Subject: Three-finger robot hand for our assembly line

Hello,

Our plant's automation team builds the stations for one assembly line, where a robot handles parts of many shapes. We want to stop changing grippers, so we need a three-finger robot hand, about 30 a year.

It must hold a 1 kg dry part between its fingertips for as long as the station asks, and take parts up to 120 mm across. With a finger bent at a right angle, its tip should press with 27 N for a moment. A finger should reach at least 150 mm from its first bending joint. Joints should turn at 360 degrees a second or more without load. Every finger must swing 50 degrees either way at its root, and the two that face the thumb must also tilt 40 degrees sideways, to lie flat on sloping faces.

Keep the mass under 2.5 kg, the fixed base within 160 x 150 mm, and the height under 360 mm with the fingers straight up. Swinging fingers and cables may overhang the base.

The hand must stand on a bench by itself and also bolt to our robot's adapter. This grips two outer faces 129 mm apart, each with two M3 screws 32 mm apart, 9 mm above the standing plane. Three ribs, 6 mm wide, 5 mm high and 25 mm apart, lie under each side. The cabinet gives 24 V DC, up to 15 A, through the stop button, and a CAN bus. Allow 135 W with all joints turning under load. The hall is dry and clean, without coolant.

We make everything in our own precision machine shop, which also cuts small gears. It can't take on casting or injection tools, and one fitter assembles each hand at a bench. He should need no more than five kinds of spare drive.

Regards,
Line automation

**Design reasoning**

**What a fingertip asks of a joint**

I start with the short press. A joint that turns a tip 85.5 mm away needs 27 N x 0.0855 m = 2.3 N m. That is my peak torque.

Holding sets the continuous torque. I assume a friction of 0.8 for soft tips on dry parts. With three tips spread evenly, each presses with 9.8 / (3 x 0.8) = 4.1 N. With two fingers parallel against the thumb, the thumb balances both and needs 6.1 N. On a straight finger 173.5 mm long that is 1.06 N m, so I settle on 1.2 N m rated. With the hand on its side and a straight thumb below, the thumb alone bears the part: 9.8 N x 0.1735 m, and about 0.17 N m for its own weight, make 1.9 N m. Only peak torque covers that, so such parts call for bent fingers.

Swivel and roll need less. With the hand on its side and a finger straight, a third of the part brings 3.3 N x 0.1735 m = 0.57 N m. With the finger's weight that makes about 0.7 N m. One drive can therefore serve every joint.

**Eleven joints, not twelve**

Each finger needs a swivel, a knuckle and an end joint. The two fingers also roll, so that they can lie on sloping faces. A thumb that rolls would be tidy, but it needs another arm, drive and yoke of 254 g in place of 66 g of hub and side plates. That takes the hand to about 2.48 kg, and the robot's wrist can line the thumb up with the part anyway. So the thumb has three axes and each finger four.

Motors in the base with tendons would make slim fingers. At 2.3 N m on a pulley of 10 mm radius, though, each tendon pulls with 230 N, and it pulls across the swivel and roll that it passes. I put a geared drive in each joint instead.

**The drive**

It is 46.9 x 24.5 x 33 mm, with its output axis 12 mm from the nose. Two of them tail to tail make the middle link, 70 mm between axes.

A coreless 24 V motor, 22 mm across, gives 4.5 mN m at 0.5 A. Three gear stages would need about 7:1 each, and a 70-tooth wheel in module 0.5 is 36 mm across, too wide for the case. Four stages of 8:44, 12:44, 10:41 and 10:42 give 347:1. At an estimated efficiency of 0.77 the output is 0.0045 x 347 x 0.77 = 1.2 N m, and 2.3 N m at 0.97 A. The speed is 25,500 / 347 = 73 rpm, or 440 degrees a second.

Gears are 16MnCr5, turned, hobbed and case-hardened. Their arbors run in phosphor-bronze bushes. The case and its two covers are milled from 6061-T6, and dowels line them up. The bearing and bush seats in the case are cut in one set-up, because they fix the centre distances. The motor sits in a close bore, so its heat (0.5² x 10.9 = 2.7 W) passes into the case.

A magnet on the output shaft gives an absolute angle. The shaft's hexagon drives a 7075 horn, whose 14 mm square is pressed into a 2 mm side plate. Press fits leave no play when the torque reverses. On the far side a hollow pin runs in a small bearing, so each bending joint is held on both sides.

**Roots that take a wrapping grasp**

The worst load is a part gripped close to the knuckle. At 29 mm, peak torque gives 2.3 / 0.029 = 80 N. This acts about 70 mm above a finger's swivel bearing.

With the ordinary drive's two bearings, 11.3 mm apart, the lower one would take 80 x 73.4 / 11.3 = 520 N, against a catalogue rating of about 510 N. The four root drives therefore have a longer output gear and a 10 x 19 mm bearing in a taller cover. The span grows to 14.55 mm, and the loads become 385 N below and 465 N above, against about 510 and 840 N. That is without any help from the pin on the far side.

Under each finger's arm, a post and a lower arm reach back to that pin. A keel 8 x 4.5 mm stiffens the 4 mm arm, which carries 80 N x 54 mm = 4.3 N m.

The thumb's swivel has no pin below. A 20 x 27 mm bearing round its hub takes about 350 N instead. At the 1.05 A that the press needs, all these loads grow by 8%, to at most 417 N on a lower bearing and 503 N on an upper one. A root drive at full torque adds up to 159 N from its own teeth, and 576 N is over the lower rating of 510 N. So the far pin's share is to be worked out.

**A T-shaped palm**

A star of three roots looks natural. With the drives' tails touching, however, its fingers stand 73 mm apart. Closed parallel, that leaves 3 mm on each side of a 33 mm thumb, hardly more than a screw head. It also needs mounting faces at 120 degrees.

I use one cross wall 8 mm thick. The thumb hangs on its front, and the fingers hang behind it, 86.5 mm apart. That leaves 10 mm between the side plates on each side, and all three carriers screw to two parallel faces.

Wall and ribs stand on a deck of 138 x 129 x 5 mm. Two 7 mm legs put their outer faces at the adapter's 129 mm. They are 94 mm wide, the straight length of the deck's edge. The adapter's ribs need only 62 mm, but on such legs the unbolted hand would tip at about 13 degrees, or 6 with all fingers to one side. At thirty a year all this is milled from plate and block, then anodised. Grooves and rebates 0.5 deep line up the plates that carry pins and take part of the shear off their M2 screws.

The tips are silicone, 4 mm thick over a turned acetal core. They can be pressed in a simple mould, if the shop can take that on.

**Eleven leads**

Each drive has a five-wire lead. I consider passing the leads through the hollow pins, but two leads cross each knuckle. Ten 1 mm wires need a hole of about 3.8 mm, and the pin has 3.2. So the leads run outside in free loops, tied at the posts and at the deck's front edge. A milled guide holds each finger's knuckle wires flat where the link folds over its yoke.

Two boards under the deck have six motor bridges each. A bridge trips at 1.2 A, so a board's motors draw at most 7.2 A, behind a 7.5 A fuse. Slots in the guard plate below let air in.

**Building and repair**

The fitter builds and greases the drives first. A root gear goes in already meshed with its neighbour, because its shoulder overhangs that wheel. Then come the links, the carriers on the wall, the arms, the deck and boards, the legs, and last the fingers. The leads are plugged with the guard plate off.

There are four kinds of drive: left or right socket, ordinary or root. An ordinary right-hand one also serves the thumb's swivel. Horns are paired with their side plates by gauge, so a spare drive must be gauged too.

**Check against the brief**

- 1 kg part: with the hand pointing down and three tips spread evenly, rated torque holds 3 x 6.9 x 0.8 = 16.6 N against 9.8 N; friction is to be tested. With the hand on its side and a straight thumb below, continuous holding is missed: the thumb needs 1.9 N m and has 1.2. Bending it shortens the lever. This stays open until the plant agrees to a rule for the robot's program: for long holds the wrist turns the two fingers below, where each needs 4.9 N x 0.1735 m + 0.17 N m = 1.02 N m. That leaves 2 x 0.18 / 0.1735 = 2.1 N for the thumb's press, which is to be tested. Without that rule the thumb needs a stronger drive. The middle links' warming in a long hold is to be measured.
- 27 N press: at 0.97 A, 2.3 / 0.0855 = 26.9 N would leave nothing in hand. I therefore set the controller's limit to 1.05 A, which gives about 29 N; to be tested. Teeth and press fits are to be checked for it.
- 120 mm parts: met. With the middle links leaning out 45 degrees and the ends upright, the tips stand 141 mm apart.
- Reach 173.5 mm against 150, speed 440 degrees a second against 360: met.
- Swing 60 degrees (50 asked) and roll 45 degrees (40 asked) either way: met. The controller must keep the fingers from each other.
- Mass: met without the brakes. Adding the groups (end links 264, middle links 584, thumb root 66, arms 508, palm 870 g) gives 2.29 kg against 2.5.
- Base 138 x 129 mm, or about 135 with the tie anchor at its front edge, against 160 x 150; height 151.5 + 173.5 = 325 mm against 360: met.
- Bench: met, as it stands on its own legs, though it tips easily. Adapter: met at its faces, screws and ribs, with nuts behind the legs for its M3 screws, still to be added to the model; its room beside the ribs, for legs 94 mm wide, is to be checked. 24 V and CAN: both reach the boards through the inlet, but the boards' circuits aren't in the model yet.
- Power: with all joints turning at rated torque, at most 11 x 0.5 A x 24 V = 132 W. The boards' two 3.3 V supplies, at their full 1 A, add 6.6 W. That makes 138.6 W against 135: missed, and to be measured. The controller caps the motors' total at 132 W; this must come down to 128 W, and the coils of the brakes that the hand still needs must come out of that. Without the cap, all joints at 1.05 A would draw 11.6 A, still within the cabinet's 15 A.
- Spare drives: four kinds of five allowed, met.
- Own shop: no casting or injection tools are needed. Whether it can harden, anodise, and make the boards and the tips' mould is to be asked.

Some weak spots remain. Keeping the grip through a stop is missed: the model has no brakes, so the hand may drop its part when the stop button opens the supply. Each motor needs a spring-applied brake that keeps the grip, yet slips when someone pushes a joint open by hand. Its torque, room and wires are to be worked out, and the mass limit leaves about 19 g for each. There are no seals, but the dry, clean hall needs none. The cable loops stand up to about 90 mm clear and can snag, so they must be shortened or sleeved. The boards may warm by about 50 K, an estimate to be measured. Unbolted, the hand tips at about 19 degrees, or 12 with all fingers to one side. Whether it stands with a part held out sideways is to be worked out; if not, it needs a wider foot. Grip force is known only from motor current. The motor's and bearings' ratings need their makers' confirmation.

I won't release the hand for building until the brakes and the boards' circuits are drawn, the rule for long holds is agreed, and teeth, press fits and root bearings are checked for 1.05 A.

design.py (build123d, millimetres) builds the pieces and their assembly, and ends with product, the parts list, where each made piece names the folder of its shop programs. Its other words: bodies: what moves as one, the first standing still; joins: how the copies of a body hold; joints: a tree, each at 0 in the pose drawn; couples: gears, screws, belts and cables; cables: drawn only; order: each copy with the way it comes from, and how far; show: about six seconds of the product at work; yearly: how many are made in a year; spec: the ratings, loads, sizes and flows of such a product; drives: what moves each axis; tools: tool points with their payload; tolerances: datums, sizes and fits that matter, by piece. Part 1 of 3:

FILE: design.py
"""Three-finger robot hand: a thumb of three axes and two fingers of four, all driven by one geared module."""

from collections import defaultdict
from functools import cache
from math import acos, atan2, cos, degrees, hypot, pi, radians, sin, tan

from build123d import *


# ---- Screws: thread, pitch, clearance hole, countersink (ISO 10642). All that go into metal are set with removable thread lock.
M2, M25, M3, M4 = 2, 2.5, 3, 4
PITCH = {M2: 0.4, M25: 0.45, M3: 0.5, M4: 0.7}
CLEAR = {M2: 2.2, M25: 2.7, M3: 3.4, M4: 4.5}
SINK = {M2: 4.5, M25: 5.6, M3: 6.8, M4: 9}
LEAD_IN = 0.3  # chamfer at seats and spigots
PLAY = 0.1  # between a drive module and what lies round it, and of a plate in its groove
PRESS, SEAT_PRESS, SLIP = 0.02, 0.01, 0.03  # interference of bushes and pins; of bearings; play of a slip fit
HOUSING = 0.5  # depth of the grooves and rebates that seat a plate on its neighbour
REAM_STOCK, REAM_ROOM = 0.2, 0.5  # a reamed hole is drilled so much smaller and deeper

# ---- Drive module: output axis on z, tail toward +x, horn toward +z
WIDTH, LINK = 24.5, 70
NOSE, TAIL = 12, LINK / 2 - PLAY
NOSE_R, TAIL_R = 3.5, 2.5
CASE_Z, FACE_Z, REBATE_Z, PAD_Z = 7.75, 13.3, 14.5, 16.5
PLATE = PAD_Z - REBATE_Z  # cheeks and splice plates lie flush with the pads
HOUSED_Z = REBATE_Z + HOUSING  # what stands between two cheeks reaches into their housings
SPLICE_L = 12
PAD_FROM, PAD_TO, PAD_R = 10.5, (LINK - SPLICE_L) / 2 - PLAY, 5
BOSS_D, BOSS_Z = 16, 14.2
TAIL_X, TAIL_Y = 32.4, 9.6
TAIL_HOLES = [(TAIL_X, s * TAIL_Y) for s in (1, -1)]
NOSE_HOLES = [(-9.1, s * 9.4) for s in (1, -1)]
CASE_THREAD = 5.2
FRONT_DOWELS, REAR_DOWELS, DOWEL_D, DOWEL_L, DOWEL_IN = [(8.5, s * 10.2) for s in (1, -1)], [(-9, 0), (32.6, 0)], 2, 6, 3.5

# Gear train, 347:1, from the output back to the motor: module, pinion, wheel, direction of the next axis
STAGES = [(0.5, 10, 42, 2), (0.4, 10, 41, -28), (0.3, 12, 44, 55), (0.3, 8, 44, 199)]
SHIFT, BACKLASH, PRESSURE_ANGLE = 0.4, 0.03, 20
AXES = [(0, 0)]
for _module, _pinion, _wheel, _angle in STAGES:
    _apart = _module * (_pinion + _wheel) / 2
    AXES.append((AXES[-1][0] + _apart * cos(radians(_angle)), AXES[-1][1] + _apart * sin(radians(_angle))))
ARBOR_AXES, MOTOR_AT = AXES[1:4], AXES[4]
FLOOR_Z, CEILING_Z = 3.2, 10.3  # the gear room
GEAR_ROOM_R = (11.1, 8.75, 7.05)  # round the output gear, the third wheel and the fine wheels
OUTPUT_TEETH = (3.7, 7.5)
FINE_W, FINE_BORE, THIRD_W, THIRD_BORE = 1.5, 3, 2, 4
WHEEL_PRESS = 0.004  # as a share of the bore: 450 MPa in the hub, and 3.5 times the peak torque before it slips
WHEEL_Z = (7.9, 5.8, 3.8)  # undersides of the wheels on the third, second and first arbor
PINION_Z = ((3.6, 7.9), (7.3, 9.9), (5.3, 7.6))
JOURNAL_PLAY, ARBOR_BEVEL, NECK_D, END_PLAY = 0.04, 0.2, 2.8, 0.1
# Bushes of solid phosphor bronze, which bears 40 MPa: the third arbor's take 14 at rated torque and 26 at peak. Their flanges stop them and take the thrust.
BUSHES = {"Large bush": (4, 5, 6), "Bush": (2, 3, 4)}  # bore, seat (H7), flange
ARBOR_BUSHES, BUSH_L, FLANGE_T = ("Large bush", "Bush", "Bush"), 1.9, 0.3  # of the third, second and first arbor
UPPER_BORE, UPPER_D, UPPER_W = 8, 12, 2.5  # MR128
LOWER_BORE, LOWER_D, LOWER_W, LOWER_BEARING_Z = 7, 14, 3.5, -1.5  # 618/7, the open 687
IDLER_BORE, IDLER_BEARING_D, IDLER_BEARING_W = 6, 10, 2.5  # MR106
# The output's two bearings stand between its shoulders and two lips: the cover's takes a pull on the horn, the case's a push.
# Each has one tight ring: the upper bearing its outer, the lower one its inner. The idler pin slides in the third.
SEAT_D, SLIDING_SEAT_D, IDLER_SEAT_D = UPPER_D - SEAT_PRESS, LOWER_D + SEAT_PRESS, IDLER_BEARING_D - SEAT_PRESS
UPPER_PIN_D, TIGHT_PIN_D, SLIDING_PIN_D = UPPER_BORE - SEAT_PRESS, LOWER_BORE + SEAT_PRESS / 2, IDLER_BORE - SEAT_PRESS
DOWEL_SLIP_D = DOWEL_D + SLIP
LIP_D, IDLER_LIP_D, LIP_T, END_FLOAT = 11, 8.5, 0.7, 0.06
LOWER_SHOULDER_D, UPPER_SHOULDER_D, SHOULDER_R = 8.4, 8.7, 0.5
LIP_Z = CEILING_Z + UPPER_W + LIP_T
# The motor gives 2.7 mN m per root watt. Rated torque takes 4.5 mN m, 0.5 A and 2.8 W, which its close seat passes to the case; the peak takes 0.97 A.
MOTOR_D, MOTOR_CAN, MOTOR_CAP_D, MOTOR_L, MOTOR_SHAFT, MOTOR_BOSS = 22, 13.8, 14, 16.8, 1.5, (4.5, 0.6)
MOTOR_Z, MOTOR_SCREW_R, MOTOR_SCREW_ANGLE = 1.5, 6, 65
FLOOR_T = FLOOR_Z - MOTOR_Z
MOTOR_SCREWS = [(s * MOTOR_SCREW_R * cos(radians(MOTOR_SCREW_ANGLE)), s * MOTOR_SCREW_R * sin(radians(MOTOR_SCREW_ANGLE))) for s in (1, -1)]
# The magnet stands out of the steel shaft, which would short its field; it gives the sensor about 50 mT, of 30 to 90.
MAGNET_D, MAGNET_H, MAGNET_SEAT_D, MAGNET_IN, STUB_Z = 4, 2, 4.05, 0.4, -1.8
# The horn is pressed onto the shaft's hexagon and into its cheek's pocket. At peak torque their flanks take 120 and 85 MPa.
# A shaft's flats are ground, the others broached or fine-milled, and all are gauged. At their limits the hexagon is 0.007 to 0.043 tight and the square 0.01 to 0.09,
# so none is ever loose. Horns and pockets are paired to 0.03 to 0.07, which carries the peak torque without opening.
HEX_PRESS, HORN_PRESS = 0.025, 0.05  # interference across the flats of the hexagon and of the square
GROUND_FLAT, BROACHED_FLAT, MILLED_FLAT = 0.004, 0.005, 0.01  # how far each flat may stand from its place
HORN_D, HORN_HUB_D, SQUARE, SQUARE_R, SQUARE_BEVEL, POCKET_H = 19, 10, 14, 2.2, 0.2, 1.1
RIM_Z, HORN_TOP = (LIP_Z + 4 * PLAY, REBATE_Z - PLAY), REBATE_Z + POCKET_H  # a cheek is clamped on the square's top and the shaft's end, clear of the rim
HEX_AF, HEX_BEVEL, HORN_FOOT, CENTRE_THREAD = 7, 0.4, CEILING_Z + UPPER_W, 5.9
HEX_FROM = HORN_FOOT - PLAY  # the horn stands on the bearing's inner ring
IDLER_D, IDLER_HOLE_D, IDLER_COLLAR_D, IDLER_COLLAR = 5, 3.2, 7, 0.2
IDLER_L = PLATE + IDLER_COLLAR + IDLER_BEARING_W

# Root drive: a finger's swivel and roll carry it beyond the end of their shaft, so their module has a longer output gear, in a larger bearing and a taller cover.
# Without any help from the idler, a wrapping grasp at peak torque (80 N) puts 465 N on that bearing and 385 N on the lower one, against static ratings of 840 and 510 N.
ROOT_BORE, ROOT_D, ROOT_W, ROOT_Z = 10, 19, 5, 12.3  # 6800
ROOT_SEAT_D, ROOT_PIN_D, ROOT_FOOT = ROOT_D - SEAT_PRESS, ROOT_BORE - SEAT_PRESS, ROOT_Z + ROOT_W
ROOT_BOSS_D, ROOT_LIP_D, ROOT_GAP, ROOT_FILLET_R, NOSE_BORE = 22, 17, 0.4, 1.6, (4, 2.1)  # the gap is between the cover and what turns round it
ROOT_SHOULDER_D, ROOT_NECK_Z = 12, 10.1  # the shoulder stands over the third wheel
# There is no horn: hub or yoke is pressed onto the shaft's square, and an M4 screw clamps its foot on the bearing's inner ring with 3 kN.
# That keeps the joint shut up to 8 N m of tilt, where the grasp brings 5.4, and its friction alone holds the peak torque.
ROOT_SQUARE, ROOT_PRESS, ROOT_SQUARE_R, ROOT_BEVEL, ROOT_TOP, ROOT_THREAD = 8, 0.03, 1.1, 0.6, 21, 6.8  # tight at all limits
FOOT_D, FOOT_H, SOCKET_DEPTH = 12.8, LIP_T + ROOT_GAP, 4

# Encoder board and its socket (keyed, five ways at 1.5 pitch)
ENCODER_Z, BOARD_T, ENCODER_X, ENCODER_Y, ENCODER_GUSSET = -7.5, 1.6, (-5.5, 7.2), 10, 5.2
ENCODER_HOLES, LEDGE_Y = [(0, s * 7.6) for s in (1, -1)], 4.6
MOTOR_PADS = [(5.7, 3), (5.7, -3)]
ENCODER_ROOM, PARTS_H, REAR_ROOM_Z, POCKET_R = 0.3, 1.2, -10.2, 1.6
SOCKET_W, SOCKET_L, SOCKET_H, SOCKET_X, SOCKET_Y = 10.5, 5.5, 3.7, 9.5, 18
PLUG_W, PLUG_H, PLUG_IN, PLUG_OUT, WAYS, WAY_PITCH = 9, 2.5, 4, 2.8, 5, 1.5
PINS_BEHIND = 4  # from the socket's mouth to its row of pins
WIRE_D, SUPPLY_WIRE_D = 1, 1.6

# Jumper guide, on a finger's back: x along the link, y toward the horns. It holds the knuckle's five wires side by side in the middle of the roll yoke's slot,
# lets them out beyond the yoke, and shuts in the inline socket that joins them to their lead.
GUIDE_FROM, GUIDE_W, GUIDE_T, GUIDE_GAP, GUIDE_R = 21, 13, 2.5, 0.7, 1.6
CHANNEL_Y, CHANNEL_EXIT, CHANNEL_R, CHANNEL_W, CHANNEL_H = 2.3, 49, 5.5, 5.4, 1.1
GUIDE_HOLES, GUIDE_THREAD = [(40.5, -3.6), (62, 1.4)], 4.1  # both in the end joint's gear case
INLINE_X, INLINE_Y, INLINE_L = 73, 5.4, 8  # y is the socket's mouth
SADDLE_T, SADDLE_LIP, RELIEF_R, RELIEF_IN = 1.2, 0.5, 1.1, 0.7

# ---- Links: x along the link, y toward the palm, z along the joint's axis
LOBE_R = 10
NOTCH, NOTCH_R = (16, -1.9), 5  # the cheek's notch takes the pad's corner at a bend of 135 degrees
HEEL_X = 0.5  # where the cheek's straight back turns toward the lobe
END_L, CROSS_X, CROSS_T, CROSS_SCREW_Y = 67.5, 35, 5, 9.7
CHEEK_WINDOW, CHEEK_WINDOW_X, WINDOW_R = (25, 12.4), 50.5, 3.5
CROSS_WINDOW = (18.5, 14.5)
END_HOLES = [(x, s * CROSS_SCREW_Y) for x in (CROSS_X, END_L - CROSS_T / 2) for s in (1, -1)]
CHEEK_THREAD = 4.8
HOUSED_THREAD = CHEEK_THREAD + HOUSING
SPLICE_HOLES = [(sx * (LINK / 2 - TAIL_X), sy * TAIL_Y) for sx in (1, -1) for sy in (1, -1)]
CLIP_HOLE_D, CLIP_HOLE_Y = 2.5, 5.2
TIP_D, TIP_L, SKIN = 36, 36, 4
TIP_SPIGOT_D, TIP_SPIGOT_H, TIP_SCREW_X, TIP_THREAD = 10, 3, 9.8, 8
KEY_Z, KEY_W, KEY_DEPTH = 5, 3, 1  # groove that keys the skin to the core

SWIVEL_Z, THUMB_Z, FINGER_Z = 93.5, 151.5, 149.5
HUB_L, HUB_Z, HUB_T, HUB_SCREW_X, ARM_SCREW, HEAD_BORE = 25, 118, 5.5, 9.8, 6, 5
ROOT_HEAD_BORE, ROOT_HUB_FLOOR = 7.5, 6  # in a finger's hub
HUB_TOP, HUB_FLOOR, HUB_RELIEF = HUB_Z + HUB_T, 6, 9  # the floor under the centre screw, and its relief over the shaft's end
# The thumb's swivel has no idler, so a bearing round its hub takes the tilt. A wrapping grasp at peak torque (80 N) puts 350 N on it and 270 N
# on the module's lower bearing, against static ratings of 730 and 510 N.
THUMB_BORE, THUMB_BEARING_D, THUMB_BEARING_W, THUMB_BEARING_Z, THUMB_LIP_D = 20, 27, 4, 111.5, 25  # 6704
THUMB_SEAT_D, HUB_BOSS_D = THUMB_BEARING_D - PRESS, THUMB_BORE - PRESS
SWIVEL_STOP, LUG_W, LUG_H, LUG_RELIEF_R, STOP_WALL_D, STOP_WALL_H = 66, 6, 2, 1.1, 28.4, 2  # a lug on the thumb's idler cheek meets a wall on its carrier
ROLL_STOP, ROLL_HEEL = 50, (4, WIDTH / 2 - PAD_R)  # the heels of yoke and roll cheek lie on the module's covers, 10 degrees before the bridge would reach the plug
THUMB_HEEL, THUMB_NOTCH, THUMB_KNEE, THUMB_NOTCH_R = -6, (1.7, -15), -21, 3
THUMB_HOLES = [(s * HUB_SCREW_X, HUB_Z + HUB_T / 2 - THUMB_Z) for s in (1, -1)]
YOKE_FROM, YOKE_TO, YOKE_BELOW, YOKE_SCREW_Y = 28, 33, 8.8, 6.3
FINGER_HOLES = [((YOKE_FROM + YOKE_TO) / 2, s * YOKE_SCREW_Y) for s in (1, -1)]
ROLL_X, BRIDGE_Z, BRIDGE_T, BRIDGE_SCREW_Y, BRIDGE_BEVEL = 52, 16.2, 4, 10.5, 10.3  # the bridge passes 0.5 over the corners of the module's nose
WIRE_SLOT_W, WIRE_SLOT_R, WIRE_SLOT_STEPS = GUIDE_W + 2, 3.1, ((5.5, 31), (8, 44))  # its floor over the roll axis, and how far out that runs
ARM_Z, ARM_T, ARM_FROM, ARM_R, ARM_BEVEL, ARM_LEG_X, ARM_PILOT_H = 122.5, 4, -13.5, 6, 0.5, 32.5, 1.5
# A keel under the arm runs from the hub through the post to the leg, and carries the grip's moment (4.3 N m at peak) past the post's screws.
# Without the post's help the arm then has 46 MPa at their countersinks and 136 MPa where the keel meets the leg, and bends 0.4 degrees.
KEEL_W, KEEL_H, KEEL_GAP, KEEL_R = 8, 4.5, 0.3, 2.1
ROLL_BAR_T, ROLL_BAR_SCREW_Y = 4, 7.5
ROLL_BAR_Z = FINGER_Z - LINK / 2 - ROLL_BAR_T
REBATE_TOP = FINGER_Z - PAD_TO - PLAY
POST_X, POST_T, POST_Z, POST_SCREW_Y, POST_GAP, POST_SILL = 25.5, 4, 66.5, 9.5, 13, 8
LOWER_BOSS_D = 12

# ---- Palm
DECK_X, DECK_Y, DECK_R, DECK_T, DECK_Z = 138, 129, 22, 5, 57
SIDE_WINDOW_X, SIDE_WINDOW_Y, MID_WINDOW_W, MID_WINDOW_Y, DECK_WINDOW_R = (33, 57.5), (-53, 31), 24, (-51, -12), 3.5
BACK_WINDOW_W, BACK_WINDOW_Y = 40, (6, 50)
CABLE_NOTCH_X, CABLE_NOTCH_Y, LUG_R = (7, 19), -54, 3.5
LEG_W, LEG_T, LEG_GAP, LEG_SILL, LEG_SCREW_X = DECK_X - 2 * DECK_R, 7, 38, 12, 25.5  # as wide as the deck's edge is straight
LEG_Y = (DECK_Y - LEG_T) / 2  # the rear leg is the front one's twin
FOOT_NOTCH, FOOT_NOTCH_X, FOOT_HOLE_D, FOOT_HOLE = (7, 6.5), 25, 3.2, (16, 9)  # for an adapter. Unbolted, the hand tips at 19 degrees; at 12 with all fingers to one side
WALL_W, WALL_T, WALL_Y, FRAME_Z, BEAM_Z, WALL_BEVEL = 130, 8, -9.5, 113, 100, 5
WALL_BACK = WALL_Y + WALL_T
BAY, WALL_WINDOW_X, INSIDE_R = 33, (30, 57), 2.5
WALL_FEET = [(s * x, WALL_Y + WALL_T / 2) for x in (23.5, 61) for s in (1, -1)]
RIB_T, RIB_L, RIB_POST, RIB_BEVEL, RIB_SCREWS_Z = 5.5, 48, 10.5, 3.5, (68, 92)
RIB_X = (BAY + RIB_T) / 2
RAIL_Z, RAIL_SCREW_Z, RAIL_SCREW_Y, CARRIER_LEG, EAR_SCREW_X = 102, 106, 14.4, 9.5, 7.3
RAIL_TOP, LID_FROM, LID_W, LID_CLEAR_R = 111, 7, 26, ROOT_BOSS_D / 2 + ROOT_GAP
SPARE_HOLES = [(18, 8), (18, -8), (TAIL_X, 0)]
STRAP_Z = (102, 109.5)
BACK_RIB_T, BACK_RIB_L, BACK_BAR_T, BACK_BAR_H = 6, 39.5, 4, 6.5
FINGER_X, FINGER_Y, THUMB_Y = 43.25, WALL_BACK + LINK / 2, WALL_Y - LINK / 2
BACK_RIB_X = FINGER_X - BAY / 2 - BACK_RIB_T / 2

# Driver boards, their standoffs and the guard plate under them
DRIVER_X, DRIVER_Y, DRIVER_W, DRIVER_L, DRIVER_R = 41.5, -12.8, 39, 69, 3
DRIVER_OUTER, DRIVER_INNER = [(-16, s * 27.5) for s in (1, -1)], [(16, s * 31) for s in (1, -1)]
STANDOFF_L, SPACER_L, STUD_L, STANDOFF_AF = 8, 18, 6, 5
DRIVER_Z = DECK_Z - DECK_T - STANDOFF_L - BOARD_T
GUARD_W, GUARD_L, GUARD_R = 134, 68, 5
VENT, VENT_PITCH, VENTS, VENT_Y = (6, 40), 9, 11, DRIVER_Y - 8  # slots that let air up to the boards
GUARD_Z = DRIVER_Z - SPACER_L - PLATE
OUTER_SOCKETS, INNER_SOCKETS, SUPPLY_Y = (6, -6, -18), (-12, 0), 18  # under the board
TOP_SOCKETS = [(-5.5, -21), (6.5, -24), (6.5, -8)]  # the swivel's lead, then two for service
SUPPLY_W, SUPPLY_L, SUPPLY_H, SUPPLY_IN, SUPPLY_OUT, SUPPLY_PITCH = 9.6, 9.9, 7.4, 7, 7, 3  # Molex Micro-Fit 3.0, 2 x 2
SUPPLY_PEG, SUPPLY_PEG_D = (4.6 - DRIVER_W / 2, SUPPLY_Y), 3
INLET_W, INLET_L, INLET_H, INLET_MOUTH, INLET_IN, INLET_PITCH = 34, 19, 12, (31, 7), 8, 3.81  # eight ways, four for each board
INLET_FLANGE, INLET_THREAD, INLET_Y = (45, 7), 5, DRIVER_Y + GUARD_L / 2
INLET_HOLES = [(s * 19.5, -13) for s in (1, -1)]  # from the middle of its mouth
EYE_T, EYE_D, EYE_HOLE, EYE_TIE_W, EYE_TIE_T, EYE_HEAD = 1.8, 8.8, 4.4, 3.6, 1.2, (4.6, 6.4)  # the tie anchor at the deck's front
BUNDLE_D, POST_TIE_Z = 5.2, 99
EYE_LOOP, EYE_TURN = (6.7, -7.6, 2.3), 232

# ---- Pose and ranges, in degrees: swivel from +x, roll from upright, knuckle above the outward level, end joint from straight
# The controller sets the ranges, and keeps the fingers from meeting each other within them
POSE = {"thumb": (-78, 0, 11, 113), "left": (138, -14, 45, 98), "right": (46, 2, 45, 93)}
SWIVEL_MIDDLE, SWIVEL_SWING, ROLL_SWING = {"thumb": -90, "left": 135, "right": 45}, 60, 45
PARALLEL = {"thumb": -90, "left": 90, "right": 90}
THUMB_KNUCKLE, FINGER_KNUCKLE, END_BEND = (0, 150), (45, 180), (-30, 120)
RATED, PEAK, SPEED, PAYLOAD = 1.2, 2.3, 440, 1

ON, UNDER = (Align.CENTER, Align.CENTER, Align.MIN), (Align.CENTER, Align.CENTER, Align.MAX)
UP, DOWN = (0, 0, 1), (0, 0, -1)


# ---------------------------------------------------------------- Features


def mouths(points, out):
    """Places for holes at points, on a face that looks toward out."""
    return Locations(*[Plane(p, z_dir=out).location for p in points])


def level(points, z):
    return [(x, y, z) for x, y in points]


def bore(points, out, d, depth, lead_in=0):
    with mouths(points, out):
        Cylinder(d / 2, depth, align=UNDER, mode=Mode.SUBTRACT)
        if lead_in:
            Cone(d / 2, d / 2 + lead_in, lead_in, align=UNDER, mode=Mode.SUBTRACT)


def tapped(points, out, m, depth):
    """A blind thread, drilled two pitches deeper."""
    bore(points, out, m - PITCH[m], depth + 2 * PITCH[m])
    bore(points, out, m, depth)


def reamed(points, out, d, depth):
    bore(points, out, round(d - REAM_STOCK, 1), depth + REAM_ROOM)
    bore(points, out, d, depth)


def countersunk(points, out, m, depth):
    bore(points, out, CLEAR[m], depth, (SINK[m] - CLEAR[m]) / 2)


def span(x0, x1, y0, y1, radius=0, mode=Mode.ADD):
    """A rectangle between two corners."""
    with Locations(((x0 + x1) / 2, (y0 + y1) / 2)):
        if radius:
            RectangleRounded(abs(x1 - x0), abs(y1 - y0), radius, mode=mode)
        else:
            Rectangle(abs(x1 - x0), abs(y1 - y0), mode=mode)


def corners(sketch, *points):
    return [sketch.vertices().sort_by_distance((*p, 0))[0] for p in points]


def raise_to(sketch, z0, z1, mode=Mode.ADD):
    extrude(Pos(0, 0, z0) * sketch, amount=z1 - z0, dir=UP, mode=mode)


def tangent(point, way):
    """Where a line from point touches the lobe; way is 1 counter-clockwise from the point, -1 clockwise."""
    angle = atan2(point[1], point[0]) + way * acos(LOBE_R / hypot(*point))
    return LOBE_R * cos(angle), LOBE_R * sin(angle)


def lobed(points):
    """An outline that runs counter-clockwise through points and closes round the lobe."""
    with BuildSketch() as outline:
        Polygon(tangent(points[0], -1), *points, tangent(points[-1], 1), (0, 0), align=None)
        Circle(LOBE_R)
    return outline.sketch


def turned(*profile):
    """The half section of a turned piece, from (diameter, z) points."""
    with BuildSketch(Plane.XZ) as section:
        Polygon(*[(d / 2, z) for d, z in profile], align=None)
    return section.sketch


def tip_diameter(module, count, shift):
    return module * (count + 2 + 2 * shift)


def teeth(module, count, shift, backlash=0):
    """An involute gear with a tooth on +x."""
    alpha = radians(PRESSURE_ANGLE)
    tip = tip_diameter(module, count, shift) / 2
    root, base = tip - 2.25 * module, module * count / 2 * cos(alpha)
    foot = max(root, base)

    def flank(r, side, k):
        roll = acos(min(base / r, 1))
        half = (pi / 2 + 2 * shift * tan(alpha) - backlash / module) / count + tan(alpha) - alpha - tan(roll) + roll
        return r * cos(2 * pi * k / count + side * half), r * sin(2 * pi * k / count + side * half)

    edges, radii = [], (foot, (foot + tip) / 2, tip)
    for k in range(count):
        edges += [Edge.make_three_point_arc(*[flank(r, side, k) for r in radii]) for side in (-1, 1)]
        edges += [Edge.make_line(flank(tip, -1, k), flank(tip, 1, k)), Edge.make_line(flank(root, 1, k), flank(root, -1, k + 1))]
        if root < base:
            edges += [Edge.make_line(flank(root, side, k), flank(base, side, k)) for side in (-1, 1)]
    return Face(Wire(edges))


def pinion_teeth(stage):
    return teeth(STAGES[stage][0], STAGES[stage][1], SHIFT)


def wheel_teeth(stage):
    return teeth(STAGES[stage][0], STAGES[stage][2], -SHIFT, BACKLASH)


def horn_pocket():
    with BuildSketch() as pocket:
        RectangleRounded(SQUARE, SQUARE, SQUARE_R)
    return pocket.sketch


def root_socket():
    with BuildSketch() as socket:
        RectangleRounded(ROOT_SQUARE, ROOT_SQUARE, ROOT_SQUARE_R)
    return socket.sketch


# ---------------------------------------------------------------- Drive module


def module_outline():
    with BuildSketch() as outline:
        span(-NOSE, TAIL, -WIDTH / 2, WIDTH / 2)
        fillet(outline.vertices().group_by(Axis.X)[0], NOSE_R)
        fillet(outline.vertices().group_by(Axis.X)[-1], TAIL_R)
    return outline.sketch


def pad_outline():
    with BuildSketch() as pad:
        span(PAD_FROM, TAIL, -WIDTH / 2, WIDTH / 2)
        fillet(pad.vertices().group_by(Axis.X)[0], PAD_R)
        fillet(pad.vertices().group_by(Axis.X)[-1], TAIL_R)
    return pad.sketch


def rebate_outline():
    with BuildSketch() as rebate:
        span(PAD_TO, TAIL, -WIDTH / 2, WIDTH / 2)
    return rebate.sketch


def gear_room():
    third, second, first = ARBOR_AXES
    output_r, third_r, fine_r = GEAR_ROOM_R
    with BuildSketch() as room:
        Circle(output_r)
        with Locations(third):
            Circle(third_r)
        span(third[0], second[0] + fine_r, second[1] - fine_r, first[1] + fine_r, fine_r)
        with Locations(first):
            Circle(fine_r)
    return room.sketch


def encoder_outline(side):
    """The sensor's board, with a tongue that carries the socket out through the case's wall on that side."""
    x0, x1 = ENCODER_X
    near, far = SOCKET_X - SOCKET_W / 2, SOCKET_X + SOCKET_W / 2
    points = [(x0, -ENCODER_Y), (x1, -ENCODER_Y), (x1, ENCODER_GUSSET), (far, ENCODER_GUSSET + far - x1), (far, SOCKET_Y), (near, SOCKET_Y), (near, ENCODER_Y), (x0, ENCODER_Y)]
    with BuildSketch() as outline:
        Polygon(*[(x, side * y) for x, y in points][::side], align=None)
        fillet(outline.vertices(), POCKET_R - ENCODER_ROOM)
    return outline.sketch


def encoder_room(side):
    with BuildSketch() as room:
        add(encoder_outline(side))
        offset(amount=ENCODER_ROOM)
    return room.sketch


def parts_room():
    """Over the sensor and its capacitors, between the two ledges that the board is screwed to."""
    with BuildSketch() as room:
        span(*ENCODER_X, -LEDGE_Y, LEDGE_Y, POCKET_R)
    return room.sketch


def gear_case(side):
    """The middle layer of a module; side is the way along y that its socket looks."""
    board_top, lip_z = ENCODER_Z + BOARD_T, LOWER_BEARING_Z - END_FLOAT
    with BuildPart() as case:
        raise_to(module_outline(), -CASE_Z, CASE_Z)
        raise_to(gear_room(), FLOOR_Z, CASE_Z, Mode.SUBTRACT)
        raise_to(encoder_room(side), -CASE_Z, board_top, Mode.SUBTRACT)
        raise_to(parts_room(), board_top, board_top + PARTS_H, Mode.SUBTRACT)
        bore([(0, 0, FLOOR_Z)], UP, SLIDING_SEAT_D, FLOOR_Z - lip_z, LEAD_IN)
        bore([(0, 0, lip_z)], UP, LIP_D, lip_z - board_top)
        bore([(*MOTOR_AT, -CASE_Z)], DOWN, MOTOR_D, CASE_Z + MOTOR_Z, LEAD_IN)
        bore([(*MOTOR_AT, FLOOR_Z)], UP, MOTOR_BOSS[0] + PLAY, FLOOR_T)
        for point, name in zip(ARBOR_AXES, ARBOR_BUSHES):
            bore([(*point, FLOOR_Z)], UP, BUSHES[name][1], FLOOR_T)
        countersunk([(MOTOR_AT[0] + x, MOTOR_AT[1] + y, FLOOR_Z) for x, y in MOTOR_SCREWS], UP, M2, FLOOR_T)
        reamed(level(FRONT_DOWELS, CASE_Z), UP, DOWEL_D, DOWEL_IN)
        reamed(level(REAR_DOWELS, -CASE_Z), DOWN, DOWEL_D, DOWEL_IN)
        tapped(level(NOSE_HOLES + TAIL_HOLES, CASE_Z), UP, M2, CASE_THREAD)
        tapped(level(NOSE_HOLES + TAIL_HOLES, -CASE_Z), DOWN, M2, CASE_THREAD)
        tapped(level(ENCODER_HOLES, board_top), DOWN, M2, 3.1)
    return case.part


def make_left_gear_case():
    """An end joint has this one, so it has the threads for the jumper guide."""
    with BuildPart() as case:
        add(gear_case(1))
        tapped([(LINK - x, WIDTH / 2, z) for x, z in GUIDE_HOLES], (0, 1, 0), M2, GUIDE_THREAD)
    return case.part


def make_right_gear_case():
    return gear_case(-1)


def gear_cover(pad):
    """What both front covers have: the gear room with its bushes' seats, the dowels' holes, and the pad with its rebate."""
    with BuildPart() as cover:
        raise_to(module_outline(), CASE_Z, FACE_Z)
        raise_to(pad, FACE_Z, PAD_Z)
        raise_to(rebate_outline(), REBATE_Z, PAD_Z, Mode.SUBTRACT)
        raise_to(gear_room(), CASE_Z, CEILING_Z, Mode.SUBTRACT)
        for point, name in zip(ARBOR_AXES, ARBOR_BUSHES):
            reamed([(*point, CEILING_Z)], DOWN, BUSHES[name][1], BUSH_L)
        reamed(level(FRONT_DOWELS, CASE_Z), DOWN, DOWEL_SLIP_D, DOWEL_L - DOWEL_IN + 0.3)
        bore(level(TAIL_HOLES, REBATE_Z), UP, CLEAR[M2], REBATE_Z - CASE_Z)
    return cover.part


def make_front_cover():
    plate = gear_cover(pad_outline())
    with BuildPart() as cover:
        add(plate)
        with Locations((0, 0, FACE_Z)):
            Cylinder(BOSS_D / 2, LIP_Z - FACE_Z, align=ON)
        bore([(0, 0, CEILING_Z)], DOWN, SEAT_D, UPPER_W, LEAD_IN)
        bore([(0, 0, CEILING_Z + UPPER_W)], DOWN, LIP_D, LIP_T)
        countersunk(level(NOSE_HOLES, FACE_Z), UP, M2, FACE_Z - CASE_Z)
    return cover.part


def make_root_cover():
    """A neck as wide as the bearing's boss runs from it into the pad."""
    r = ROOT_BOSS_D / 2
    with BuildSketch() as pad:
        add(pad_outline())
        Circle(r)
        span(0, PAD_FROM + PAD_R, -r, r)
        fillet(corners(pad, (PAD_FROM, r), (PAD_FROM, -r)), ROOT_FILLET_R)
    plate = gear_cover(pad.sketch)
    with BuildPart() as cover:
        add(plate)
        with Locations((0, 0, PAD_Z)):
            Cylinder(r, ROOT_FOOT + LIP_T - PAD_Z, align=ON)
        bore([(0, 0, CEILING_Z)], DOWN, ROOT_SEAT_D, ROOT_FOOT - CEILING_Z, LEAD_IN)
        bore([(0, 0, ROOT_FOOT)], DOWN, ROOT_LIP_D, LIP_T)
        bore(level(NOSE_HOLES, FACE_Z), UP, *NOSE_BORE)
        bore(level(NOSE_HOLES, FACE_Z), UP, CLEAR[M2], FACE_Z - CASE_Z)
    return cover.part


def make_rear_cover():
    with BuildPart() as cover:
        raise_to(module_outline(), -FACE_Z, -CASE_Z)
        raise_to(pad_outline(), -PAD_Z, -FACE_Z)
        raise_to(rebate_outline(), -PAD_Z, -REBATE_Z, Mode.SUBTRACT)
        with Locations((0, 0, -FACE_Z)):
            Cylinder(BOSS_D / 2, BOSS_Z - FACE_Z, align=UNDER)
        with BuildSketch(mode=Mode.PRIVATE) as room:  # for the board's screws and the motor's leads
            span(ENCODER_X[0], ENCODER_X[1], -ENCODER_Y, ENCODER_Y, INSIDE_R)
            span(0, MOTOR_AT[0], MOTOR_AT[1] - MOTOR_CAP_D / 2, MOTOR_AT[1] + MOTOR_CAP_D / 2, INSIDE_R)
        raise_to(room.sketch, REAR_ROOM_Z, -CASE_Z, Mode.SUBTRACT)
        bore([(*MOTOR_AT, -CASE_Z)], UP, MOTOR_D + 0.3, MOTOR_CAN - MOTOR_Z - CASE_Z + 0.2)
        bore([(*MOTOR_AT, -CASE_Z)], UP, MOTOR_CAP_D + 0.4, MOTOR_L - MOTOR_Z - CASE_Z + 0.2)
        bore([(0, 0, -BOSS_Z)], DOWN, IDLER_SEAT_D, IDLER_BEARING_W, LEAD_IN)
        bore([(0, 0, -BOSS_Z)], DOWN, IDLER_LIP_D, IDLER_BEARING_W + 0.4)
        reamed(level(REAR_DOWELS, -CASE_Z), UP, DOWEL_SLIP_D, DOWEL_L - DOWEL_IN + 0.3)
        countersunk(level(NOSE_HOLES, -FACE_Z), DOWN, M2, FACE_Z - CASE_Z)
        bore(level(TAIL_HOLES, -REBATE_Z), DOWN, CLEAR[M2], REBATE_Z - CASE_Z)
    return cover.part


def bush_profile(name):
    """The flange's free face lies on z = 0, and the shank points down."""
    hole, seat, flange = BUSHES[name]
    shank = seat + PRESS
    return [(hole, 0), (flange, 0), (flange, -FLANGE_T), (shank, -FLANGE_T), (shank, ARBOR_BEVEL - BUSH_L), (shank - ARBOR_BEVEL, -BUSH_L), (hole, -BUSH_L)]


def bush(name):
    with BuildPart() as sleeve:
        revolve(turned(*bush_profile(name)), Axis.Z)
    return sleeve.part


def make_bush():
    return bush("Bush")


def make_large_bush():
    return bush("Large bush")


def arbor_steps(stage):
    """(kind, diameter, from, to) along the arbor whose pinion drives that stage; the pinion stands at its tip diameter."""
    low, high, z = FLOOR_Z + FLANGE_T + END_PLAY, CEILING_Z - FLANGE_T - END_PLAY, WHEEL_Z[stage]
    pinion = ("pinion", tip_diameter(*STAGES[stage][:2], SHIFT), *PINION_Z[stage])
    if stage:
        steps = [("seat", FINE_BORE * (1 + WHEEL_PRESS), z - ARBOR_BEVEL, z + FINE_W), pinion]
    else:
        steps = [pinion, ("seat", THIRD_BORE * (1 + WHEEL_PRESS), z, z + THIRD_W)]
    journal = BUSHES[ARBOR_BUSHES[stage]][0] - JOURNAL_PLAY
    steps = [("journal", journal, low - BUSH_L, low), ("neck", NECK_D, low, steps[0][2]), *steps, ("neck", NECK_D, steps[-1][3], high), ("journal", journal, high, high + BUSH_L)]
    return [(kind, d, round(z0, 2), round(z1, 2)) for kind, d, z0, z1 in steps if z1 - z0 > 0.01]


def arbor(stage):
    steps = arbor_steps(stage)
    diameters = [0, *[d for _, d, _, _ in steps], 0]
    with BuildPart() as shaft:
        for k, (kind, d, z0, z1) in enumerate(steps, 1):
            if kind == "pinion":
                raise_to(pinion_teeth(stage), z0, z1)
            elif kind == "neck":
                revolve(turned((0, z0), (d, z0), (d, z1), (0, z1)), Axis.Z)
            else:  # bevelled at the end that looks away from the pinion, down to the next step at most
                free, fast, way = (z0, z1, 1) if z0 < PINION_Z[stage][0] else (z1, z0, -1)
                end = max(d - 2 * ARBOR_BEVEL, diameters[k - way])
                revolve(turned((0, free), (end, free), (d, free + way * ARBOR_BEVEL), (d, fast), (0, fast)), Axis.Z)
    return shaft.part


def make_third_arbor():
    return arbor(0)


def make_second_arbor():
    return arbor(1)


def make_first_arbor():
    return arbor(2)


def wheel(stage, width, hole):
    with BuildPart() as gear:
        raise_to(wheel_teeth(stage), 0, width)
        bore([(0, 0, width)], UP, hole, width)
    return gear.part


def make_third_wheel():
    return wheel(1, THIRD_W, THIRD_BORE)


def make_fine_wheel():
    return wheel(2, FINE_W, FINE_BORE)


SHOULDER_Z = LOWER_BEARING_Z + LOWER_W
LOWER_SHAFT = [(TIGHT_PIN_D - 2 * LEAD_IN, STUB_Z), (TIGHT_PIN_D, STUB_Z + LEAD_IN), (TIGHT_PIN_D, SHOULDER_Z), (LOWER_SHOULDER_D, SHOULDER_Z), (LOWER_SHOULDER_D, OUTPUT_TEETH[0])]
UPPER_SHAFT = [(UPPER_SHOULDER_D, OUTPUT_TEETH[1]), (UPPER_SHOULDER_D, CEILING_Z), (UPPER_PIN_D, CEILING_Z), (UPPER_PIN_D, HORN_TOP - HEX_BEVEL), (HEX_AF - HEX_BEVEL, HORN_TOP)]
ROOT_SHAFT = [UPPER_SHAFT[0], (UPPER_SHOULDER_D, ROOT_NECK_Z), (ROOT_SHOULDER_D, ROOT_NECK_Z + (ROOT_SHOULDER_D - UPPER_SHOULDER_D) / 2), (ROOT_SHOULDER_D, ROOT_Z),
              (ROOT_PIN_D, ROOT_Z), (ROOT_PIN_D, ROOT_TOP - ROOT_BEVEL), (ROOT_SQUARE - ROOT_BEVEL, ROOT_TOP)]
# The end that drives: number of flats, size across them, and where they begin
HEXAGON, ROOT_FLATS = (6, HEX_AF + HEX_PRESS, HEX_FROM), (4, ROOT_SQUARE + ROOT_PRESS, ROOT_FOOT - 2 * PLAY)


def flat_angles(count):
    return [90 + 360 * k / count for k in range(count)]


def beside_flats(count, across):
    """What is cut off a shaft's end."""
    with BuildSketch() as waste:
        Circle(across)
        RegularPolygon(across / 2, count, major_radius=False, rotation=flat_angles(count)[0] + 180 / count, mode=Mode.SUBTRACT)
    return waste.sketch


def output_gear(shaft, flats, m, thread_depth):
    (count, across, start), top = flats, shaft[-1][1]
    with BuildPart() as gear:
        revolve(turned((0, STUB_Z), *LOWER_SHAFT, *shaft, (0, top)), Axis.Z)
        raise_to(wheel_teeth(0), *OUTPUT_TEETH)
        fillet([e for e in gear.edges().filter_by(GeomType.CIRCLE) if (round(2 * e.radius, 2), round(e.arc_center.Z, 2)) in (LOWER_SHAFT[-1], shaft[0])], SHOULDER_R)
        raise_to(beside_flats(count, across), start, top, Mode.SUBTRACT)
        tapped([(0, 0, top)], UP, m, thread_depth)
        bore([(0, 0, STUB_Z)], DOWN, MAGNET_SEAT_D, MAGNET_IN)
    return gear.part


def make_output_gear():
    return output_gear(UPPER_SHAFT, HEXAGON, M25, CENTRE_THREAD)


def make_root_gear():
    return output_gear(ROOT_SHAFT, ROOT_FLATS, M4, ROOT_THREAD)


HORN_PROFILE = [(HORN_HUB_D, HORN_FOOT), (HORN_HUB_D, RIM_Z[0]), (HORN_D, RIM_Z[0]), (HORN_D, RIM_Z[1])]


def make_horn():
    with BuildPart() as horn:
        revolve(turned((0, HORN_FOOT), *HORN_PROFILE, (0, RIM_Z[1])), Axis.Z)
        with BuildSketch(Plane.XY.offset(RIM_Z[1])):
            RectangleRounded(SQUARE + HORN_PRESS, SQUARE + HORN_PRESS, SQUARE_R + PLAY)  # only the flats are tight
        extrude(amount=HORN_TOP - RIM_Z[1])
        chamfer(horn.edges().group_by(Axis.Z)[-1], SQUARE_BEVEL)
        with BuildSketch(Plane.XY.offset(HORN_FOOT)):
            RegularPolygon(HEX_AF / 2, 6, major_radius=False)
        extrude(amount=HORN_TOP - HORN_FOOT, mode=Mode.SUBTRACT)
    return horn.part


IDLER_PROFILE = [(IDLER_HOLE_D, 0), (IDLER_D + PRESS - 0.4, 0), (IDLER_D + PRESS, 0.2), (IDLER_D + PRESS, PLATE), (IDLER_COLLAR_D, PLATE), (IDLER_COLLAR_D, PLATE + IDLER_COLLAR),
                 (SLIDING_PIN_D, PLATE + IDLER_COLLAR), (SLIDING_PIN_D, IDLER_L - LEAD_IN), (SLIDING_PIN_D - 2 * LEAD_IN, IDLER_L), (IDLER_HOLE_D, IDLER_L)]


def make_idler_pin():
    with BuildPart() as pin:
        revolve(turned(*IDLER_PROFILE), Axis.Z)
    return pin.part


def encoder_board(side):
    with BuildPart() as board:
        raise_to(encoder_outline(side), 0, BOARD_T)
        bore(level(ENCODER_HOLES, BOARD_T), UP, CLEAR[M2], BOARD_T)
    return board.part


def make_left_encoder_board():
    return encoder_board(1)


def make_right_encoder_board():
    return encoder_board(-1)


# ---------------------------------------------------------------- Links


def cheek(outline, holes, housings, driven):
    """A side plate with its outer face up: on the horn, or mirrored and on the idler pin. Its housings are rectangles on the inner face."""
    way = 1 if driven else -1
    with BuildPart() as plate:
        raise_to(outline if driven else outline.mirror(Plane.XZ), 0, PLATE)
        with BuildSketch():
            for x0, x1, y0, y1 in housings:
                span(x0, x1, way * y0, way * y1)
        extrude(amount=HOUSING, mode=Mode.SUBTRACT)
        countersunk([(x, way * y, PLATE) for x, y in holes], UP, M2, PLATE)
        bore([(0, 0, PLATE)], UP, CLEAR[M25] if driven else IDLER_D, PLATE)
        if driven:
            raise_to(horn_pocket(), 0, POCKET_H, Mode.SUBTRACT)
    return plate.part


def notched_outline(length, window=False):
    half = WIDTH / 2
    with BuildSketch() as outline:
        add(lobed([(HEEL_X, -half), (length, -half), (length, half), (NOTCH[0] - NOTCH[1] + half, half), NOTCH]))
        fillet(corners(outline, NOTCH), NOTCH_R)
        fillet(corners(outline, (HEEL_X, -half)), NOTCH_R)
        if window:
            with Locations((CHEEK_WINDOW_X, 0)):
                RectangleRounded(*CHEEK_WINDOW, WINDOW_R, mode=Mode.SUBTRACT)
    return outline.sketch


def thumb_outline(lug=False):
    half, foot = HUB_L / 2, HUB_Z - THUMB_Z
    with BuildSketch() as outline:
        add(lobed([(-half, THUMB_HEEL), (-half, foot), (half, foot), (half, THUMB_KNEE), THUMB_NOTCH]))
        fillet(corners(outline, THUMB_NOTCH), THUMB_NOTCH_R)
        fillet(corners(outline, (-half, THUMB_HEEL)), NOTCH_R)
        if lug:
            span(-LUG_W / 2, LUG_W / 2, foot - LUG_H, foot)
            with Locations([(s * (LUG_W / 2 + LUG_RELIEF_R), foot) for s in (1, -1)]):
                Circle(LUG_RELIEF_R, mode=Mode.SUBTRACT)
    return outline.sketch


END_HOUSINGS = [(CROSS_X - (CROSS_T + PLAY) / 2, CROSS_X + (CROSS_T + PLAY) / 2, -WIDTH, WIDTH), (END_L - CROSS_T, END_L, -WIDTH, WIDTH)]
FINGER_HOUSINGS = [(YOKE_FROM, YOKE_TO, -WIDTH, WIDTH)]
THUMB_HOUSINGS = [(-HUB_L, HUB_L, HUB_Z - LUG_H - THUMB_Z, HUB_TOP - THUMB_Z)]


def make_end_drive_cheek():
    return cheek(notched_outline(END_L, window=True), END_HOLES, END_HOUSINGS, True)


def make_end_idler_cheek():
    return cheek(notched_outline(END_L, window=True), END_HOLES, END_HOUSINGS, False)


def make_finger_drive_cheek():
    return cheek(notched_outline(YOKE_TO), FINGER_HOLES, FINGER_HOUSINGS, True)


def make_finger_idler_cheek():
    return cheek(notched_outline(YOKE_TO), FINGER_HOLES, FINGER_HOUSINGS, False)


def make_thumb_drive_cheek():
    return cheek(thumb_outline(), THUMB_HOLES, THUMB_HOUSINGS, True)


def make_thumb_idler_cheek():
    return cheek(thumb_outline(lug=True), THUMB_HOLES, THUMB_HOUSINGS, False)


def make_splice_plate():
    with BuildPart() as plate:
        Box(SPLICE_L, WIDTH, PLATE, align=ON)
        countersunk(level(SPLICE_HOLES, PLATE), UP, M2, PLATE)
        bore([(x, -CLIP_HOLE_Y, PLATE) for x, y in SPLICE_HOLES if y < 0], UP, CLIP_HOLE_D, PLATE)
    return plate.part


def make_jumper_guide():
    half, length = GUIDE_W / 2, SOCKET_W / 2 + GUIDE_GAP
    notch_x, notch_y = LINK - SOCKET_X, ENCODER_Z + BOARD_T + SOCKET_H + GUIDE_GAP  # round the end joint's own socket
    saddle, back = (notch_x + length, 2 * INLINE_X - notch_x - length), INLINE_Y - INLINE_L - (half - INLINE_Y)
    pocket = SOCKET_W + PLAY, INLINE_L + PLAY
    with BuildPart() as guide:
        with BuildSketch():
            span(GUIDE_FROM, notch_x, -half, half)
            span(notch_x, saddle[1], back, half)
            span(notch_x - length, saddle[0], -GUIDE_W, notch_y, GUIDE_R, Mode.SUBTRACT)
        extrude(amount=GUIDE_T)
        with BuildSketch():
            span(*saddle, back, half)
        extrude(amount=SOCKET_H + SADDLE_T)
        with BuildSketch():
            span(0, CHANNEL_EXIT + CHANNEL_W / 2, -2 * GUIDE_W, CHANNEL_Y + CHANNEL_W / 2, CHANNEL_R + CHANNEL_W / 2)
            span(-GUIDE_W, CHANNEL_EXIT - CHANNEL_W / 2, -3 * GUIDE_W, CHANNEL_Y - CHANNEL_W / 2, CHANNEL_R - CHANNEL_W / 2, Mode.SUBTRACT)
        extrude(amount=CHANNEL_H, mode=Mode.SUBTRACT)
        with Locations((INLINE_X, 0, 0)):
            Box(pocket[0], 2 * GUIDE_W, SOCKET_H - SADDLE_LIP, align=ON, mode=Mode.SUBTRACT)
        with BuildSketch(Plane((INLINE_X, INLINE_Y - INLINE_L / 2, 0))):
            Rectangle(*pocket)
            with GridLocations(pocket[0] - 2 * RELIEF_IN, pocket[1] - 2 * RELIEF_IN, 2, 2):
                Circle(RELIEF_R)
        extrude(amount=SOCKET_H, mode=Mode.SUBTRACT)
        countersunk(level(GUIDE_HOLES, GUIDE_T), UP, M2, GUIDE_T)
    return guide.part


def cheek_threads():
    for s in (1, -1):
        tapped([(s * HOUSED_Z, y, CROSS_T / 2) for y in (CROSS_SCREW_Y, -CROSS_SCREW_Y)], (s, 0, 0), M2, HOUSED_THREAD)


def make_cross_member():
    with BuildPart() as member:
        with BuildSketch():
            Rectangle(2 * HOUSED_Z, WIDTH)
            RectangleRounded(*CROSS_WINDOW, WINDOW_R, mode=Mode.SUBTRACT)
        extrude(amount=CROSS_T)
        cheek_threads()
    return member.part


def make_tip_seat():
    with BuildPart() as seat:
        Box(2 * HOUSED_Z, WIDTH, CROSS_T, align=ON)
        bore([(0, 0, CROSS_T)], UP, TIP_SPIGOT_D, CROSS_T, LEAD_IN)
        countersunk([(s * TIP_SCREW_X, 0, 0) for s in (1, -1)], DOWN, M3, CROSS_T)
        cheek_threads()
    return seat.part


def domed(radius, key=False):
    """Half section of a cylinder that ends in a half ball about the tip's centre."""
    centre = TIP_L - TIP_D / 2
    with BuildSketch(Plane.XZ) as section:
        with BuildLine():
            Polyline((0, centre + radius), (0, 0), (radius, 0), (radius, centre))
            CenterArc((0, centre), radius, 0, 90)
        make_face()
        if key:
            span(radius - KEY_DEPTH, radius, KEY_Z, KEY_Z + KEY_W, mode=Mode.SUBTRACT)
    return section.sketch


SPIGOT_PROFILE = [(TIP_SPIGOT_D - PLAY - 1, -TIP_SPIGOT_H), (TIP_SPIGOT_D - PLAY, 0.5 - TIP_SPIGOT_H), (TIP_SPIGOT_D - PLAY, 0)]

def make_tip_core():
    with BuildPart() as core:
        revolve(domed(TIP_D / 2 - SKIN, key=True), Axis.Z)
        revolve(turned((0, 0), (0, -TIP_SPIGOT_H), *SPIGOT_PROFILE), Axis.Z)
        tapped([(s * TIP_SCREW_X, 0, 0) for s in (1, -1)], DOWN, M3, TIP_THREAD)
    return core.part


def make_fingertip():
    with BuildPart() as skin:
        revolve(domed(TIP_D / 2), Axis.Z)
        revolve(domed(TIP_D / 2 - SKIN, key=True), Axis.Z, mode=Mode.SUBTRACT)
    return skin.part


# ---------------------------------------------------------------- Roots


def make_hub():
    """On the horn of the thumb's swivel, which it meets at z = 0."""
    foot, top = HUB_Z - SWIVEL_Z - REBATE_Z, HUB_TOP - SWIVEL_Z - REBATE_Z
    with BuildPart() as hub:
        Cylinder(HUB_BOSS_D / 2, foot, align=ON)
        chamfer(hub.edges().group_by(Axis.Z)[0], LEAD_IN)
        with Locations((0, 0, foot)):
            Box(HUB_L, 2 * HOUSED_Z, HUB_T, align=ON)
        raise_to(horn_pocket(), 0, POCKET_H, Mode.SUBTRACT)
        with BuildSketch(Plane.XY.offset(POCKET_H)):
            RectangleRounded(HUB_RELIEF, HUB_RELIEF, SQUARE_R)
        extrude(amount=2 * PLAY, mode=Mode.SUBTRACT)
        bore([(0, 0, top)], UP, HEAD_BORE, top - HUB_FLOOR)
        bore([(0, 0, top)], UP, CLEAR[M25], top)
        for s in (1, -1):
            tapped([(x, s * HOUSED_Z, top - HUB_T / 2) for x in (HUB_SCREW_X, -HUB_SCREW_X)], (0, s, 0), M2, HOUSED_THREAD)
    return hub.part


ROLL_MOUNT = [(s * TAIL_Y, FINGER_Z - TAIL_X) for s in (1, -1)]  # y, z of the roll module's tail screws
ROLL_BAR_HOLES = [(s * ROLL_BAR_SCREW_Y, ROLL_BAR_Z + ROLL_BAR_T / 2) for s in (1, -1)]
ARM_HOLES = [(sx * ARM_SCREW, sy * ARM_SCREW) for sx in (1, -1) for sy in (1, -1)]
POST_HOLES = [(POST_X, s * POST_SCREW_Y) for s in (1, -1)]


def make_finger_hub():
    """On a finger's swivel: its foot stands on the root bearing at z = 0. The threads in its sides are spare."""
    top = ARM_Z - SWIVEL_Z - ROOT_FOOT
    with BuildPart() as hub:
        revolve(turned((0, 0), (FOOT_D, 0), (FOOT_D, FOOT_H), (THUMB_BORE, FOOT_H), (THUMB_BORE, top), (0, top)), Axis.Z)
        with Locations((0, 0, top)):
            Box(HUB_L, HUB_L, HUB_T, align=UNDER)
        raise_to(root_socket(), 0, SOCKET_DEPTH, Mode.SUBTRACT)
        bore([(0, 0, top)], UP, ROOT_HEAD_BORE, top - ROOT_HUB_FLOOR, LEAD_IN)
        bore([(0, 0, top)], UP, CLEAR[M4], top)
        tapped(level(ARM_HOLES, top), UP, M2, CHEEK_THREAD)
        for s in (1, -1):
            tapped([(x, s * HUB_L / 2, top - HUB_T / 2) for x in (HUB_SCREW_X, -HUB_SCREW_X)], (0, s, 0), M2, CHEEK_THREAD)
    return hub.part


def make_swivel_arm():
    """Lies on the hub at z = 0; its leg reaches down into the roll module's rebate. The post stands against a step that is raised on its underside."""
    end, half, foot, step_x = ROLL_X - PAD_Z - 2 * PLAY, HUB_L / 2, ROLL_BAR_Z - ARM_Z, POST_X + (POST_T + PLAY) / 2
    with BuildPart() as arm:
        with BuildSketch() as plan:
            span(ARM_FROM, end, -half, half)
            fillet(plan.vertices().group_by(Axis.X)[0], ARM_R)
        extrude(amount=ARM_T)
        chamfer(arm.edges().group_by(Axis.Z)[-1], ARM_BEVEL)
        with BuildSketch(Plane.XZ):
            span(ARM_LEG_X, end, foot, 0)
            span(ARM_LEG_X, ROLL_X - REBATE_Z, foot, REBATE_TOP - ARM_Z)
        extrude(amount=half, both=True)
        for wall_x, depth in ((ARM_LEG_X, KEEL_H), (step_x, HOUSING)):
            with BuildSketch() as keel:
                span(half + KEEL_GAP, wall_x, -KEEL_W / 2, KEEL_W / 2)
                span(wall_x, end, -half, half)
                fillet(corners(keel, (wall_x, KEEL_W / 2), (wall_x, -KEEL_W / 2)), KEEL_R)
            extrude(amount=-depth)
        Cylinder((ROOT_HEAD_BORE - PLAY) / 2, ARM_PILOT_H, align=UNDER)
        countersunk(level(ARM_HOLES + POST_HOLES, ARM_T), UP, M2, ARM_T)
        bore([(ROLL_X - REBATE_Z, y, z - ARM_Z) for y, z in ROLL_MOUNT + ROLL_BAR_HOLES], (1, 0, 0), CLEAR[M2], ROLL_X - REBATE_Z - ARM_LEG_X)
    return arm.part


def make_swivel_post():
    """Lies flat: x across, y up from its foot. The arm's keel passes between its two uprights."""
    height = ARM_Z - POST_Z + HOUSING
    with BuildPart() as post:
        with BuildSketch():
            span(-HUB_L / 2, HUB_L / 2, 0, height)
            span(-POST_GAP / 2, POST_GAP / 2, POST_SILL, 2 * height, WINDOW_R, Mode.SUBTRACT)
        extrude(amount=POST_T)
        for y, way in ((0, -1), (height, 1)):
            tapped([(s * POST_SCREW_Y, y, POST_T / 2) for s in (1, -1)], (0, way, 0), M2, CASE_THREAD)
    return post.part


def make_lower_arm():
    """Its top lies at z = 0, and its boss carries the idler pin under the swivel module."""
    half, boss = HUB_L / 2, SWIVEL_Z - REBATE_Z - POST_Z
    with BuildPart() as arm:
        with BuildSketch():
            Circle(half)
            span(0, POST_X + POST_T / 2 + 0.5, -half, half)
        extrude(amount=-PLATE)
        with BuildSketch():
            span(POST_X - POST_T / 2, POST_X + POST_T, -half, half)
        extrude(amount=-HOUSING, mode=Mode.SUBTRACT)
        Cylinder(LOWER_BOSS_D / 2, boss, align=ON)
        bore([(0, 0, boss)], UP, IDLER_D, boss + PLATE, LEAD_IN)
        countersunk(level(POST_HOLES, -PLATE), DOWN, M2, PLATE)
    return arm.part


def make_roll_bar():
    with BuildPart() as bar:
        Box(2 * REBATE_Z, WIDTH, ROLL_BAR_T, align=ON)
        for s in (1, -1):
            tapped([(s * REBATE_Z, y, ROLL_BAR_T / 2) for y, _ in ROLL_BAR_HOLES], (s, 0, 0), M2, 5.7)
    return bar.part


def make_roll_clamp():
    """Lies flat: x across, y up from its foot."""
    with BuildPart() as clamp:
        with BuildSketch():
            span(-HUB_L / 2, HUB_L / 2, 0, REBATE_TOP - ROLL_BAR_Z, 1)
        extrude(amount=PLATE)
        bore([(y, z - ROLL_BAR_Z, PLATE) for y, z in ROLL_MOUNT + ROLL_BAR_HOLES], UP, CLEAR[M2], PLATE)
    return clamp.part


def roll_outline():
    stop = radians(ROLL_STOP)
    heel = [(PAD_FROM * sin(stop) + along * cos(stop), along * sin(stop) - PAD_FROM * cos(stop)) for along in ROLL_HEEL]
    side = [*heel, (REBATE_Z, BRIDGE_Z), (REBATE_Z, BRIDGE_Z + BRIDGE_T)]
    return lobed(side + [(-x, y) for x, y in reversed(side)])


BRIDGE_HOLES = [(s * BRIDGE_SCREW_Y, BRIDGE_Z + BRIDGE_T / 2) for s in (1, -1)]


def yoke_body():
    """z runs outward along the roll axis from the knuckle, y up. An arch stands round the root cover's boss, and carries the bridge over the module to the roll cheek."""
    foot, back, end, top = ROLL_X - ROOT_FOOT, ROLL_X - FACE_Z - ROOT_GAP, ROLL_X + HOUSED_Z, BRIDGE_Z + BRIDGE_T
    face, r, stop = foot - FOOT_H, ROOT_BOSS_D / 2, radians(ROLL_STOP)
    side = [(r * cos(stop), r * sin(stop)), (HOUSED_Z, (r - HOUSED_Z * cos(stop)) / sin(stop)), (HOUSED_Z, top)]  # the heel lies on the cover's neck at the stop
    with BuildPart() as yoke:
        with BuildSketch(Plane.XY.offset(YOKE_FROM)):
            span(-HOUSED_Z, HOUSED_Z, -YOKE_BELOW, top)
        extrude(amount=face - YOKE_FROM)
        with Locations((0, 0, face)):
            Cylinder(FOOT_D / 2, FOOT_H, align=ON)
        with BuildSketch(Plane.XY.offset(face)):
            Polygon(*side, *[(-x, y) for x, y in reversed(side)], align=None)
            Circle(r + ROOT_GAP, mode=Mode.SUBTRACT)
        extrude(amount=back - face)
        with BuildSketch(Plane.XY.offset(back)):
            span(-REBATE_Z, REBATE_Z, BRIDGE_Z, top)
        extrude(amount=end - back)
        raise_to(root_socket(), foot - SOCKET_DEPTH, foot, Mode.SUBTRACT)
        countersunk([(0, 0, YOKE_FROM)], DOWN, M4, foot - YOKE_FROM)
        tapped(level(BRIDGE_HOLES, end), UP, M2, HOUSED_THREAD)
        for s in (1, -1):
            tapped([(s * HOUSED_Z, y, z) for z, y in FINGER_HOLES], (s, 0, 0), M2, HOUSED_THREAD)
    return yoke.part
